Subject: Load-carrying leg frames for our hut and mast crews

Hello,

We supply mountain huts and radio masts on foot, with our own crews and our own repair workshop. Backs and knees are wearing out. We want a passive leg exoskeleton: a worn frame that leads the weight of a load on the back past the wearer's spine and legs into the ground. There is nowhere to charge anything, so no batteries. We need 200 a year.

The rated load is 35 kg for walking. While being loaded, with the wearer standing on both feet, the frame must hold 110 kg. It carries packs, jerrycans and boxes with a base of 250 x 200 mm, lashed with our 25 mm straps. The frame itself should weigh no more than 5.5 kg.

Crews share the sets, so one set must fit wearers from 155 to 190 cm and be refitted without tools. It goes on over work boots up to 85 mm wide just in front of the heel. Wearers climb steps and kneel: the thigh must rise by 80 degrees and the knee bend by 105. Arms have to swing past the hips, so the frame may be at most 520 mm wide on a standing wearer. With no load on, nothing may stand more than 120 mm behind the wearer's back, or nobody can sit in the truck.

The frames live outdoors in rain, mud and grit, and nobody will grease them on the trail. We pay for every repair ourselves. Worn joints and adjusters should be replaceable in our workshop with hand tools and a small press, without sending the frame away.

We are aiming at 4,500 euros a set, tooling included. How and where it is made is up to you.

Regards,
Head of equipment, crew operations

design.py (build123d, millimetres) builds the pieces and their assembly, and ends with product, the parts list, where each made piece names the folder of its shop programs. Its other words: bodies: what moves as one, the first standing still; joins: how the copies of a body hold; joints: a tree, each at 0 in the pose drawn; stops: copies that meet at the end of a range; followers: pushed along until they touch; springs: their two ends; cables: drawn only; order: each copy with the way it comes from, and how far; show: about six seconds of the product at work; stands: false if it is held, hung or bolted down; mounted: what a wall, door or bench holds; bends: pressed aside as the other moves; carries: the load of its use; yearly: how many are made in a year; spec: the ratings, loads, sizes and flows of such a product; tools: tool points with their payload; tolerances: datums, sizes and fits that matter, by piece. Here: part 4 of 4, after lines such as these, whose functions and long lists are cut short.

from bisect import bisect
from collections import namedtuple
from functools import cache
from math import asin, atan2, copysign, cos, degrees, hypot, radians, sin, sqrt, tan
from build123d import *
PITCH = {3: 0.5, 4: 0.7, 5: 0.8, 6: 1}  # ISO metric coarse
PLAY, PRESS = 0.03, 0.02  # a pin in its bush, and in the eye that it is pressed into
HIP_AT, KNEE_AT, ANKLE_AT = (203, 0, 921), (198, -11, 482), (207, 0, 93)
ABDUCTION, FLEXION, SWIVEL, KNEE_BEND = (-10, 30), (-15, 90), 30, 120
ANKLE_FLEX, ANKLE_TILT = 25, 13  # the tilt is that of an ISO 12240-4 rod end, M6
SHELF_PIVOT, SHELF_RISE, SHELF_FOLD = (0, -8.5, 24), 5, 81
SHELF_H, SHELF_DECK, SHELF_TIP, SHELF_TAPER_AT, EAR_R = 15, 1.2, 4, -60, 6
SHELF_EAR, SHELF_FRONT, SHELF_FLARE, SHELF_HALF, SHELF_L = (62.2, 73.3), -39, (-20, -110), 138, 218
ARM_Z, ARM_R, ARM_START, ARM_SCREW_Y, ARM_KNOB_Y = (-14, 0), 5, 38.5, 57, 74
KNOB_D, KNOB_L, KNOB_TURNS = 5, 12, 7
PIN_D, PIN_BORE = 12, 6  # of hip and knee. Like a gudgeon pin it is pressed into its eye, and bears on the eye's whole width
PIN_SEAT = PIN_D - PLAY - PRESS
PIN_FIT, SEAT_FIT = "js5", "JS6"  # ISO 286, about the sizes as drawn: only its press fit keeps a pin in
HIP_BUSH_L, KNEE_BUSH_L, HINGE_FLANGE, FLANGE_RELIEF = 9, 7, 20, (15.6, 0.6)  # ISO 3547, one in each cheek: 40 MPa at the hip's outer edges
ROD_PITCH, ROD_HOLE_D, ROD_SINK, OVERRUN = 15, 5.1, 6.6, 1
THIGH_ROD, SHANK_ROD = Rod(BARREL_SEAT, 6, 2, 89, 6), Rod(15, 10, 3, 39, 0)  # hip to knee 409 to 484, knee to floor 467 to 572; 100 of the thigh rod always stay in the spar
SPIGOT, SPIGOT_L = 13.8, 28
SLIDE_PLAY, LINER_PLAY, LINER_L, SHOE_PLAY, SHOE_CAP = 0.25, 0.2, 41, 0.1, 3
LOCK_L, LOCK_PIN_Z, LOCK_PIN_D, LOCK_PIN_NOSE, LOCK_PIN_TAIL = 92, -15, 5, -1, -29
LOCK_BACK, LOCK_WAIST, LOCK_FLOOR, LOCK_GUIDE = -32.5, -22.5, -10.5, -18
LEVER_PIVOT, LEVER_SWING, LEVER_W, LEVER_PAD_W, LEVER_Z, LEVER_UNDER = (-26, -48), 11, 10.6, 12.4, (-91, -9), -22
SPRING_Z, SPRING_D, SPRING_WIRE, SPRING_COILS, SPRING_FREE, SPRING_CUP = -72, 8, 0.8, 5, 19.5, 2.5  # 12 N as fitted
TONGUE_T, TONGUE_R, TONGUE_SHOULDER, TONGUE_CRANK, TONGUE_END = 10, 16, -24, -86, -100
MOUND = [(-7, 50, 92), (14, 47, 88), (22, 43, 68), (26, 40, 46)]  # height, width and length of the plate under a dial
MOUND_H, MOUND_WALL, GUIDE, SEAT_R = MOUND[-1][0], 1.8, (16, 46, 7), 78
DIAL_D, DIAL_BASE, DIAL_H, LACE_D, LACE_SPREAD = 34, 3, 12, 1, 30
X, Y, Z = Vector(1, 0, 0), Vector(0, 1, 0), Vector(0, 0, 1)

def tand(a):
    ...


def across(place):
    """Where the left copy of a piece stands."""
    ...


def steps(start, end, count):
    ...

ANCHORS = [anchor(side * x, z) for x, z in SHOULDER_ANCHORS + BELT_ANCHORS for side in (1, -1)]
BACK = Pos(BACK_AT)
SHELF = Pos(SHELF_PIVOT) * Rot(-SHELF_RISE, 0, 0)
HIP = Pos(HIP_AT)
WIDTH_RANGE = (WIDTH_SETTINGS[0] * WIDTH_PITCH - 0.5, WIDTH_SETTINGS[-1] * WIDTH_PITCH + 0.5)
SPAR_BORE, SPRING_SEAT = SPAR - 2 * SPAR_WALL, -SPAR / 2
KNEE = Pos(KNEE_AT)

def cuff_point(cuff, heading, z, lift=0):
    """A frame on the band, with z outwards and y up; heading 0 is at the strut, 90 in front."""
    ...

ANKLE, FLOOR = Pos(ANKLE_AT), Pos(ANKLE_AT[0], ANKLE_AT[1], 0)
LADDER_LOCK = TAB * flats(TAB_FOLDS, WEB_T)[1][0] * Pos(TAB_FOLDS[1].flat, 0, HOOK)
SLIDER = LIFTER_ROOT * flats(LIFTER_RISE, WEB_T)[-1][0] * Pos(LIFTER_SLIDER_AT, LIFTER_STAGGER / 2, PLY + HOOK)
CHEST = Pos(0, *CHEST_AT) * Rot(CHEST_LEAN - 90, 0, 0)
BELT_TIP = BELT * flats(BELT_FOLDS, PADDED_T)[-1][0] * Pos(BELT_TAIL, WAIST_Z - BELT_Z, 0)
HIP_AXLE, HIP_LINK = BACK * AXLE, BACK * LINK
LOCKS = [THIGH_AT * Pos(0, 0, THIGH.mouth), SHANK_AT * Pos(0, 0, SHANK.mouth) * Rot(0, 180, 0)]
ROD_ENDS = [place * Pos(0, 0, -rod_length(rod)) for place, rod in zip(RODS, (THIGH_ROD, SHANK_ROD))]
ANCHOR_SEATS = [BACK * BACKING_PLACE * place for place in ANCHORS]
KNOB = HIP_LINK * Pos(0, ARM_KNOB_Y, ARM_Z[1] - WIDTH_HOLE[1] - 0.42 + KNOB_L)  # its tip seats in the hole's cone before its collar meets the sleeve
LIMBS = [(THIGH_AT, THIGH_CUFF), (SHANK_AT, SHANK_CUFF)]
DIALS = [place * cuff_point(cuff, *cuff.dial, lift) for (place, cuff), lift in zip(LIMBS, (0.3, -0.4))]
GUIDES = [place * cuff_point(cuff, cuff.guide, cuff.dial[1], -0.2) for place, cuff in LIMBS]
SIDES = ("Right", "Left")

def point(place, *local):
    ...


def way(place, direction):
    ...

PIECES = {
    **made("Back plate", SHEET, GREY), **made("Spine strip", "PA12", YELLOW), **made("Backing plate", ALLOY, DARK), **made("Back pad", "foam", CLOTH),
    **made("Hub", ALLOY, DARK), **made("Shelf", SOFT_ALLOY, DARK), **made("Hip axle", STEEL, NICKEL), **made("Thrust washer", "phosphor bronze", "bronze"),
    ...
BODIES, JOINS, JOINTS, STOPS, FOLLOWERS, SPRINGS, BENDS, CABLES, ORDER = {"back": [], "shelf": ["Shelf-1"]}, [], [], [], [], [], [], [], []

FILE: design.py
def put(copies, place=None, direction=None, travel=None, **more):
    """A step of the order."""
    step = {"put": [copies] if isinstance(copies, str) else copies, **more}
    return step if place is None else {**step, "from": way(place, direction), "travel": travel}


def add_leg(n):
    """Bodies, joints and joins of one leg (1 right, 2 left), and the steps that build it."""
    side, other = SIDES[n - 1].lower(), SIDES[2 - n].lower()
    own = lambda name, k=0: f"{SIDES[n - 1]} {name}-1" if name[0].islower() else f"{name}-{n + 2 * k}"  # the k-th copy on this side
    here = (lambda place: place) if n == 1 else across
    out = X if n == 1 else -X  # in a frame that is carried across, outwards is -x
    turn = lambda place, axis: way(here(place), axis if n == 1 else Vector(axis.X, -axis.Y, -axis.Z))
    spot = lambda place, x=0, y=0, z=0: point(here(place), x * out.X, y, z)
    go = lambda copies, place, direction, travel, **more: put(copies, here(place), Vector(direction.X * out.X, direction.Y, direction.Z), travel, **more)
    hinge = lambda name, parent, child, place, axis, span, **more: {"name": f"{side} {name}", "type": "hinge", "on": parent, "moves": f"{side} {child}", "at": spot(place), "axis": turn(place, axis), "range": list(span), **more}
    # A hinge's bushes come in through its slot, and are drawn into the cheeks from there.
    bushed = lambda name, length, place, leave: [put(own(name, k), path=[way(here(place), out * -s * (length + 0.5)), way(here(place), leave * 40)]) for k, s in enumerate((1, -1))]
    stop = lambda name, value, a, b: {"joint": f"{side} {name}", "at": value, "between": [a, b]}

    BODIES.update({
        f"{side} hip": [own(p) for p in ("Hip link", "Hip axle", "Arm screw")] + [own("Axle screw", k) for k in range(4)],
        f"{side} knob": [own("Arm knob")],
        f"{side} arm": [own("hip arm"), own("Hip bush"), own("Hip bush", 1)],
        f"{side} eye": [own(p) for p in ("Hip eye", "Hip pin")],
        f"{side} thigh rod": [own(p) for p in ("Barrel", "Upper stem bush", "Lower stem bush", "Swivel pin", "Barrel pin", "Thigh rod", "Thigh shoe", "Shoe screw")],
        f"{side} thigh": [own(p) for p in ("Thigh spar", "knee fork", "Knee bush", "Knee cap")] + [own("Knee bush", 1)],
        f"{side} shank": [own(p) for p in ("Shank spar", "knee tongue", "Knee pin", "Knee stop")],
        f"{side} shank rod": [own("Shoe screw", 1)] + [own(p) for p in ("Rod", "Rod shoe", "Ankle socket", "Socket pin", "Socket screw", "Rod end body")],
        f"{side} foot": [own(p) for p in ("Rod end ball", "Ankle spacer", "Ankle screw", "Ankle post", "sole plate", "stirrup", "Tread", "Boot strap", "Strap rivet", "Boot buckle")]
                        + [own(p, k) for p, count in (("Post screw", 2), ("Buckle screw", 2), ("Sole screw", 4)) for k in range(count)]})
    # None of a leg's seven axes has a drive. The other leg steps aside before one swings inwards.
    JOINTS.extend([
        hinge("abduction", "back", "hip", HIP_AXLE, Z, ABDUCTION, holds_by="load", after={f"{other} abduction": 20}),
        {**hinge("knob", f"{side} hip", "knob", KNOB, Z, (0, 2 * 360 * KNOB_TURNS)), "type": "screw", "axis": way(here(KNOB), Z), "pitch": PITCH[KNOB_D], "comes_out": True},
        {"name": f"{side} hip width", "type": "slide", "on": f"{side} hip", "moves": f"{side} arm", "at": spot(HIP_LINK, 0, ARM_KNOB_Y, sum(ARM_Z) / 2), "axis": way(here(HIP_LINK), Y),
         "range": list(WIDTH_RANGE), "lifted": True, "after": {f"{side} knob": 360 * KNOB_TURNS}, "holds_by": [own("Arm knob"), own("hip arm")]},
        hinge("hip flexion", f"{side} arm", "eye", HIP, X, FLEXION, holds_by="load"),
        hinge("swivel", f"{side} eye", "thigh rod", HIP, Z, (-SWIVEL, SWIVEL), holds_by="load"),
        hinge("knee", f"{side} thigh", "shank", KNEE, -X, (0, KNEE_BEND), holds_by="load"),
        {**hinge("ankle", f"{side} shank rod", "foot", ANKLE, X, (), holds_by="load", lifted=True), "type": "ball",
         "range": {"turn": [-ANKLE_FLEX, ANKLE_FLEX], "tilt": [-ANKLE_TILT, ANKLE_TILT], "lean": [-ANKLE_TILT, ANKLE_TILT]}}])
    STOPS.extend([*[stop("abduction", v, own("Hip link"), "Hub-1") for v in ABDUCTION], *[stop("hip flexion", v, own("Hip eye"), own("hip arm")) for v in FLEXION],
                  *[stop("swivel", v, own("Swivel pin"), own("Hip eye")) for v in (-SWIVEL, SWIVEL)], stop("hip width", WIDTH_RANGE[0], own("hip arm"), own("Hip link")),
                  stop("hip width", WIDTH_RANGE[1], own("hip arm"), own("Arm screw")),
                  stop("knee", 0, own("Knee stop"), own("knee fork")), stop("knee", KNEE_BEND, own("knee tongue"), own("knee fork"))])
    JOINS.extend([[own(a, k), own(b), "press"] for a, k, b in (
        ("Hip pin", 0, "Hip eye"), ("Knee pin", 0, "knee tongue"), ("Hip bush", 0, "hip arm"), ("Hip bush", 1, "hip arm"), ("Upper stem bush", 0, "Barrel"), ("Lower stem bush", 0, "Barrel"),
        ("Knee bush", 0, "knee fork"), ("Knee bush", 1, "knee fork"), ("Swivel pin", 0, "Barrel"), ("Barrel pin", 0, "Barrel"), ("Socket pin", 0, "Ankle socket"))])
    JOINS.extend([[own("Axle bush", k), "Hub-1", "press"] for k in (0, 1)] + [[own("Thigh rod"), own("Barrel"), "glue"]])
    JOINS.extend([[own(a), own(b), "glue"] for a, b in (("Knee stop", "knee tongue"), ("Knee cap", "knee fork"), ("Tread", "sole plate"))] + [[own(p), "Hub-1", "glue"] for p in ("Hip buffer", "Shelf detent")])
    JOINS.extend([[own("Strap rivet"), own(p), "stake"] for p in ("stirrup", "Boot strap")])
    BENDS.extend([[own("Hip buffer"), own("Hip link")], [own("Shelf detent"), "Shelf-1"], [own("shank shell"), own("thigh shell")]])

    struts = []
    for k, (limb, fitting, rod, shoe) in enumerate((("thigh", "knee fork", own("Thigh rod"), own("Thigh shoe")), ("shank", "knee tongue", own("Rod"), own("Rod shoe")))):
        body, lock, spar_name = f"{side} {limb}", LOCKS[k], own(f"{limb.capitalize()} spar")
        band, lining, tub, cover, shell, rib = (own(f"{limb} {p}") for p in ("band", "lining", "housing", "lid", "shell", "rib"))
        screws = [own("Lid screw", 2 * k), own("Lid screw", 2 * k + 1)]
        BODIES[body] += [band, lining, tub, cover, shell, rib, *screws, *[own(p, k) for p in ("Spar pin", "Lock body", "Lever pin", "Lock spring", "Cushion", "Dial plate", "Dial base", "Lace guide")]]
        BODIES.update({f"{body} lever": [own("Lever", k)], f"{body} pin": [own("Lock pin", k), own("Cross pin", k)], f"{body} dial": [own("Dial knob", k)]})
        # At their shortest the thigh's barrel meets the lock, and the shank's shoe the tongue's spigot.
        _, holes, hole, *_ = (THIGH_ROD, SHANK_ROD)[k]
        shortest = round(ROD_ENDS[1].position.Z + SHOE_CAP - (KNEE_AT[2] + TONGUE_END - SPIGOT_L)) if k else -hole * ROD_PITCH - OVERRUN
        meeting = (shoe, own(fitting)) if k else (own("Barrel"), own("Lock body"))
        span = [shortest, (holes - 1 - hole) * ROD_PITCH + OVERRUN]
        links = [f"{body} rod", body][::1 if k == 0 else -1]
        JOINTS.extend([
            {"name": f"{body} length", "type": "slide", "on": links[0], "moves": links[1], "at": spot(lock), "axis": [0, 0, -1], "range": span, "lifted": True,
             "after": {f"{body} lever": LEVER_SWING}, "holds_by": [own("Lock pin", k), rod]},
            hinge(f"{limb} lever", body, f"{limb} lever", lock * Pos(0, *LEVER_PIVOT), X, (0, LEVER_SWING)),
            {"name": f"{body} pin", "type": "slide", "on": body, "moves": f"{body} pin", "at": spot(lock, 0, LOCK_GUIDE, LOCK_PIN_Z), "axis": [0, -1, 0],
             "range": [0, round((LOCK_PIN_Z - LEVER_PIVOT[1]) * tand(LEVER_SWING), 2)]},
            {"name": f"{body} dial", "type": "hinge", "on": body, "moves": f"{body} dial", "at": spot(DIALS[k], 0, 0, MOUND_H), "axis": turn(DIALS[k], Z), "holds_by": [own("Dial knob", k), own("Dial base", k)]}])
        FOLLOWERS.append({"joint": f"{body} pin", "between": [own("Cross pin", k), own("Lever", k)], "pushed": True})
        STOPS.extend([stop(f"{limb} length", span[0], *meeting), stop(f"{limb} length", span[1], shoe, own("Lock body", k)),
                      *[stop(f"{limb} lever", v, own("Lever", k), own("Lock body", k)) for v in (0, LEVER_SWING)]])
        SPRINGS.append({"copy": own("Lock spring", k), "from": [body, spot(lock, 0, SPRING_SEAT, SPRING_Z)], "to": [f"{body} lever", spot(lock, 0, LEVER_UNDER, SPRING_Z)]})
        JOINS.extend([[spar_name, own(fitting), "glue"], [own("Spar pin", k), own(fitting), "press"], [tub, spar_name, "glue"], [cover, tub, "glue"],
                      [own("Lever pin", k), own("Lock body", k), "press"], [own("Cross pin", k), own("Lock pin", k), "press"], [shell, tub, "glue"],
                      [band, shell, "sew"], [band, cover, "glue"], [lining, band, "sew"], [rib, shell, "glue"],
                      [own("Cushion", k), lining, "sew"], [own("Dial plate", k), band, "sew"], [own("Lace guide", k), band, "sew"], [own("Dial base", k), own("Dial plate", k), "glue"]])
        # The lace leaves the spool, crosses the cuff's opening, and comes back through the guide.
        place, cuff = LIMBS[k]
        runs = []
        for y in (LACE_SPREAD / 2, -LACE_SPREAD / 2):
            over = [place * cuff_point(cuff, heading, cuff.dial[1] + y, 2.5) for heading in steps(cuff.dial[0] + 28, cuff.guide - 16, 2)]
            runs.append([spot(DIALS[k], 0, y / 3, MOUND_H - 4.5), spot(DIALS[k], 14, y, 3), spot(DIALS[k], MOUND[0][1] / 2, y, 0), *map(spot, over),
                         *[spot(GUIDES[k], x, y, GUIDE[2] / 2 - 0.5) for x in (-GUIDE[0] / 2, GUIDE[0] / 2)]])
        CABLES.append({"d": LACE_D, "finish": "black plastic", "through": [[body, p] for p in (*runs[0], spot(GUIDES[k], GUIDE[0] / 2 + 8, 0, 1), *runs[1][::-1])]})
        fittings = [go(own("Knee stop"), KNEE, Z, 20)] if k else bushed("Knee bush", KNEE_BUSH_L, KNEE, -Z)
        struts += [{"group": f"{body} rod", "steps": [put(rod), go(shoe, lock, -Z, 70), go(own("Shoe screw", k), lock, -Z, 15), go(own("Lock body", k), lock, Z, 180)]},
                   {"group": f"{body} catch", "steps": [put(own("Lever", k)), go(own("Lock pin", k), lock, Y, 20), go(own("Cross pin", k), lock, X, 15)]},
                   {"group": f"{body} dial", "steps": [put(own("Dial plate", k)), go([own("Dial base", k), own("Dial knob", k)], DIALS[k], Z, 15)]},
                   {"group": f"{body} cuff", "steps": [
                       put(shell), put(band, in_place="wound"), go(f"@{body} dial", DIALS[k], Z, 20), go(own("Lace guide", k), GUIDES[k], Z, 15),
                       put(lining, in_place="wound"), go(own("Cushion", k), KNEE, -X, 20), go(rib, KNEE, -Y, 20)]},
                   {"group": body, "steps": [
                       put(own(fitting)), *fittings, go(spar_name, lock, Z, 35), go(own("Spar pin", k), KNEE, X, 25), go(tub, KNEE, X, 130), go(cover, KNEE, -X, 20), go(screws, KNEE, -X, 10),
                       go(f"@{body} rod", lock, Z, 180), go(own("Lock spring", k), lock, -Y, 20), go(f"@{body} catch", lock, -Y, 40), go(own("Lever pin", k), lock, X, 25),
                       go(f"@{body} cuff", KNEE, Z, 300)]}]

    ORDER.extend([
        *struts,
        {"group": f"{side} barrel", "steps": [put(own("Barrel")), go(own("Lower stem bush"), HIP, Z, 35), go(own("Upper stem bush"), HIP, Z, 25)]},
        {"group": f"{side} socket", "steps": [put(own("Ankle socket")), go([own("Rod end body"), own("Rod end ball")], ANKLE, -Z, 20), go(own("Socket screw"), ANKLE, -Y, 10)]},
        {"group": f"{side} foot", "steps": [
            put(own("stirrup")), go(own("Boot buckle"), FLOOR, -X, 10), go([own("Buckle screw"), own("Buckle screw", 1)], FLOOR, X, 10),
            go(own("sole plate"), FLOOR, -Z, 10), go([own("Sole screw", k) for k in range(4)], FLOOR, Z, 10), go(own("Boot strap"), FLOOR, Z, 100), go(own("Strap rivet"), FLOOR, X, 10),
            go(own("Ankle post"), FLOOR, X, 25), go([own("Post screw"), own("Post screw", 1)], FLOOR, -Z, 20), go(own("Tread"), FLOOR, -Z, 10)]},
        {"group": f"{side} arm", "steps": [put(own("hip arm")), *bushed("Hip bush", HIP_BUSH_L, HIP, Y), go(own("Hip eye"), HIP, -Z, 30), go(own("Hip pin"), HIP, X, 30)]},
        {"group": f"{side} leg", "steps": [
            put(f"@{side} thigh"), go(f"@{side} shank", KNEE, -Z, 45), go(own("Knee pin"), KNEE, -X, 30), go(own("Knee cap"), KNEE, X, 10),
            go(f"@{side} barrel", HIP, Z, 25), go(own("Barrel pin"), HIP, -Y, 30), go(f"@{side} arm", HIP, Z, 40), go(own("Swivel pin"), HIP, -Y, 25),
            go(f"@{side} socket", ANKLE, -Z, 25), go(own("Socket pin"), ANKLE, -Y, 25), go(own("Ankle spacer"), ANKLE, -X, 10), go(f"@{side} foot", ANKLE, -Z, 150), go(own("Ankle screw"), ANKLE, X, 30)]}])
    # Webbing goes round a bar of the plate or of a buckle: a fixed end is sewn back on itself into a closed loop, and one that is set is gripped.
    JOINS.extend([*[[own(p), own("shoulder strap"), "sew"] for p in ("shoulder pad", "strap tab", "lifter", "chest strap")],
                  [own("strap tab"), own("Ladder lock"), "tie"], [own("side strap"), own("Ladder lock"), "tie"], [own("side strap"), "Back plate-1", "tie"],
                  [own("lifter"), own("Strap slider"), "tie"], [own("chest strap"), f"Chest buckle {('plug', 'socket')[n - 1]}-1", "tie"]])
    on_hub = [go(own("Shelf detent"), BACK, Z, 25), go(own("Hip buffer"), HIP_AXLE, Z, 20), *[go(own("Axle bush", k), HIP_AXLE, Z, 45) for k in (1, 0)],
              go(own("Thrust washer", 1), HIP_AXLE, -Z, 15), go(own("Hip axle"), HIP_AXLE, -Z, 40), go(own("Thrust washer"), HIP_AXLE, Z, 25), go(own("Hip link"), HIP_AXLE, Z, 45),
              go([own("Axle screw", k) for k in range(4)], HIP_AXLE, Z, 40)]
    harness = [put(own("shoulder strap"), in_place="wound"), put(own("shoulder pad"), in_place="wound"),
               *[go(own(p, k), seat, Z, 15) for k, seat in enumerate(ANCHOR_SEATS[::2]) for p in ("Anchor washer", "Anchor screw")],
               go(own("Ladder lock"), LADDER_LOCK, X, 30), put(own("strap tab"), in_place="threaded"), put(own("side strap"), in_place="threaded"),
               go(own("Strap slider"), SLIDER, Z, 20), put(own("lifter"), in_place="threaded")]
    hung = [go(f"@{side} leg", HIP_LINK, Y, 60), go(own("Arm screw"), HIP_LINK, Z, 15), go(own("Arm knob"), HIP_LINK, Z, 15)]
    return on_hub, harness, hung


ON_HUB, HARNESS, HUNG = ([*right, *left] for right, left in zip(add_leg(1), add_leg(2)))
JOINTS.append({"name": "shelf", "type": "hinge", "on": "back", "moves": "shelf", "at": point(BACK * SHELF), "axis": [-1, 0, 0], "range": [0, SHELF_FOLD],
               "holds_by": ["Shelf washer-1", "Shelf-1"]})  # washers and detents hold the empty shelf up; the loaded one lies on the hub
STOPS += [{"joint": "shelf", "at": 0, "between": ["Shelf-1", "Hub-1"]}, {"joint": "shelf", "at": SHELF_FOLD, "between": ["Shelf-1", "Spine strip-1"]}]
JOINS += [["Spine strip-1", "Back plate-1", "glue"], ["Backing plate-1", "Back plate-1", "glue"], ["Belt pad-1", "Belt-1", "sew"],
          ["Back pad-1", "Back plate-1", "glue"],  # it carries nothing: shoulder straps and belt are screwed through it to the stay
          ["Left chest strap-1", "Strap slider-3", "tie"], ["Handle grip-1", "Handle-1", "sew"], ["Waist loop-1", "Waist buckle socket-1", "sew"],
          ["Waist loop-1", "Belt-1", "sew"], ["Waist strap-1", "Belt-1", "sew"], ["Waist strap-1", "Waist buckle plug-1", "tie"],
          ["Lumbar pad-1", "Belt pad-1", "glue"], *[["Yoke pad-1", f"{side} shoulder pad-1", "glue"] for side in SIDES]]
# Both ends of the handle are sewn shut round a bar of the plate, and are captive on it like rings. Each lifter runs round such a bar, and is set at its slider.
# Every screw but the two knobs is set with thread locker. Bands and pads that are listed as wound are laid in place and sewn
ORDER += [
    put("Hub-1"), *ON_HUB, put("Shelf-1", BACK, Z, 30),
    *[put(f"{name}-{n}", BACK, side, 30) for n, side in ((1, X), (2, -X)) for name in ("Shelf washer", "Shelf screw")],
    {"group": "plate", "steps": [put("Back plate-1"), put("Spine strip-1", BACK, -Y, 20)]}, put("@plate", BACK, Y, 50), put("Backing plate-1", BACK, Y, 20),
    put([f"Hub screw-{k}" for k in (1, 2, 3, 4)], BACK, Y, 20), *HUNG, put("Back pad-1", BACK, Y, 40),
    put([f"Anchor spacer-{k + 1}" for k in range(len(ANCHORS))], BACK, Y, 15), put("Belt-1", in_place="wound"), put("Belt pad-1", in_place="wound"),
    put("Waist buckle plug-1", BELT_TIP, X, 20), put("Waist buckle socket-1", across(BELT_TIP), -X, 20), put("Waist loop-1", in_place="threaded"), put("Waist strap-1", in_place="threaded"),
    *HARNESS, put("Lumbar pad-1", BACK, Y, 20), put("Yoke pad-1", BACK, Y, 20),
    put(["Chest buckle socket-1", "Chest buckle plug-1"], CHEST, Z, 20), put("Strap slider-3", CHEST, Z, 20), put("Right chest strap-1", in_place="threaded"), put("Left chest strap-1", in_place="threaded"),
    put("Handle-1", in_place="threaded"), put("Handle grip-1", in_place="wound")]


def stride(ahead, behind):
    """One step of the walk: the leg swings through with its knee bent, and lands straight."""
    return [{"move": {f"{ahead} hip flexion": 45, f"{ahead} knee": 70, f"{ahead} ankle.turn": 15, f"{ahead} abduction": 8, f"{ahead} swivel": -12,
                      f"{behind} hip flexion": 0, f"{behind} ankle.turn": 0, f"{behind} abduction": -2, f"{behind} swivel": 0}, "seconds": 0.7},
            {"move": {f"{ahead} hip flexion": 22, f"{ahead} knee": 0, f"{ahead} ankle.turn": -12, f"{ahead} abduction": 0, f"{behind} hip flexion": -14, f"{behind} ankle.turn": 14}, "seconds": 0.6}]


TOLERANCES = {**{name: {"features": [{"at": [(PIN_D - PLAY) / 2, 0, 0], "size": PIN_FIT}]} for name in ("Hip pin", "Knee pin")},
              **{name: {"features": [{"at": [0, 0, PIN_SEAT / 2], "size": SEAT_FIT}]} for name in ("Hip eye", "Right knee tongue", "Left knee tongue")}}
PAYLOAD, MOST_LOAD, LOAD_AT = 35, 110, point(BACK * SHELF, 0, -SHELF_L / 2, SHELF_H / 2)
product = {
    "name": "Passive load-carrying leg exoskeleton", "yearly": 200, "pieces": PIECES, "bodies": BODIES, "joins": JOINS, "joints": JOINTS, "stops": STOPS, "followers": FOLLOWERS,
    "springs": SPRINGS, "bends": BENDS, "tolerances": TOLERANCES,
    # There is no supply, board, motor or sensor: the only cords are the laces of the four cuffs.
    "cables": CABLES, "order": ORDER,
    "show": [*stride("right", "left"), *stride("left", "right"),
             {"move": {"left hip flexion": 0, "left ankle.turn": 0, "left swivel": 0, "right hip flexion": 80, "right knee": 90, "right abduction": 22, "right swivel": -20,
                       "right ankle.turn": 0, "right ankle.tilt": 10, "right ankle.lean": 10}, "seconds": 1.2},
             {"move": {"right hip flexion": 0, "right knee": 0, "right abduction": 0, "right swivel": 0, "right ankle.tilt": 0, "right ankle.lean": 0}, "seconds": 1},
             {"move": {"shelf": SHELF_FOLD}, "seconds": 0.7}, {"move": {"shelf": 0}, "seconds": 0.7}],
    "stands": False, "mounted": ["Back plate-1"],  # it is worn, not bolted down: the wearer's back keeps it upright and the stirrups stand on the floor
    "tools": [{"on": "Shelf-1", "at": LOAD_AT, "payload_kg": PAYLOAD}],
    "carries": [{"on": ["Shelf-1"], "newtons": round(PAYLOAD * 9.81)}],
    "spec": {"grams": 5500, "size": [None, None, 1580], "loads": [{"on": "Shelf-1", "newtons": round(MOST_LOAD * 9.81), "way": [0, 0, -1], "at": LOAD_AT}]}}
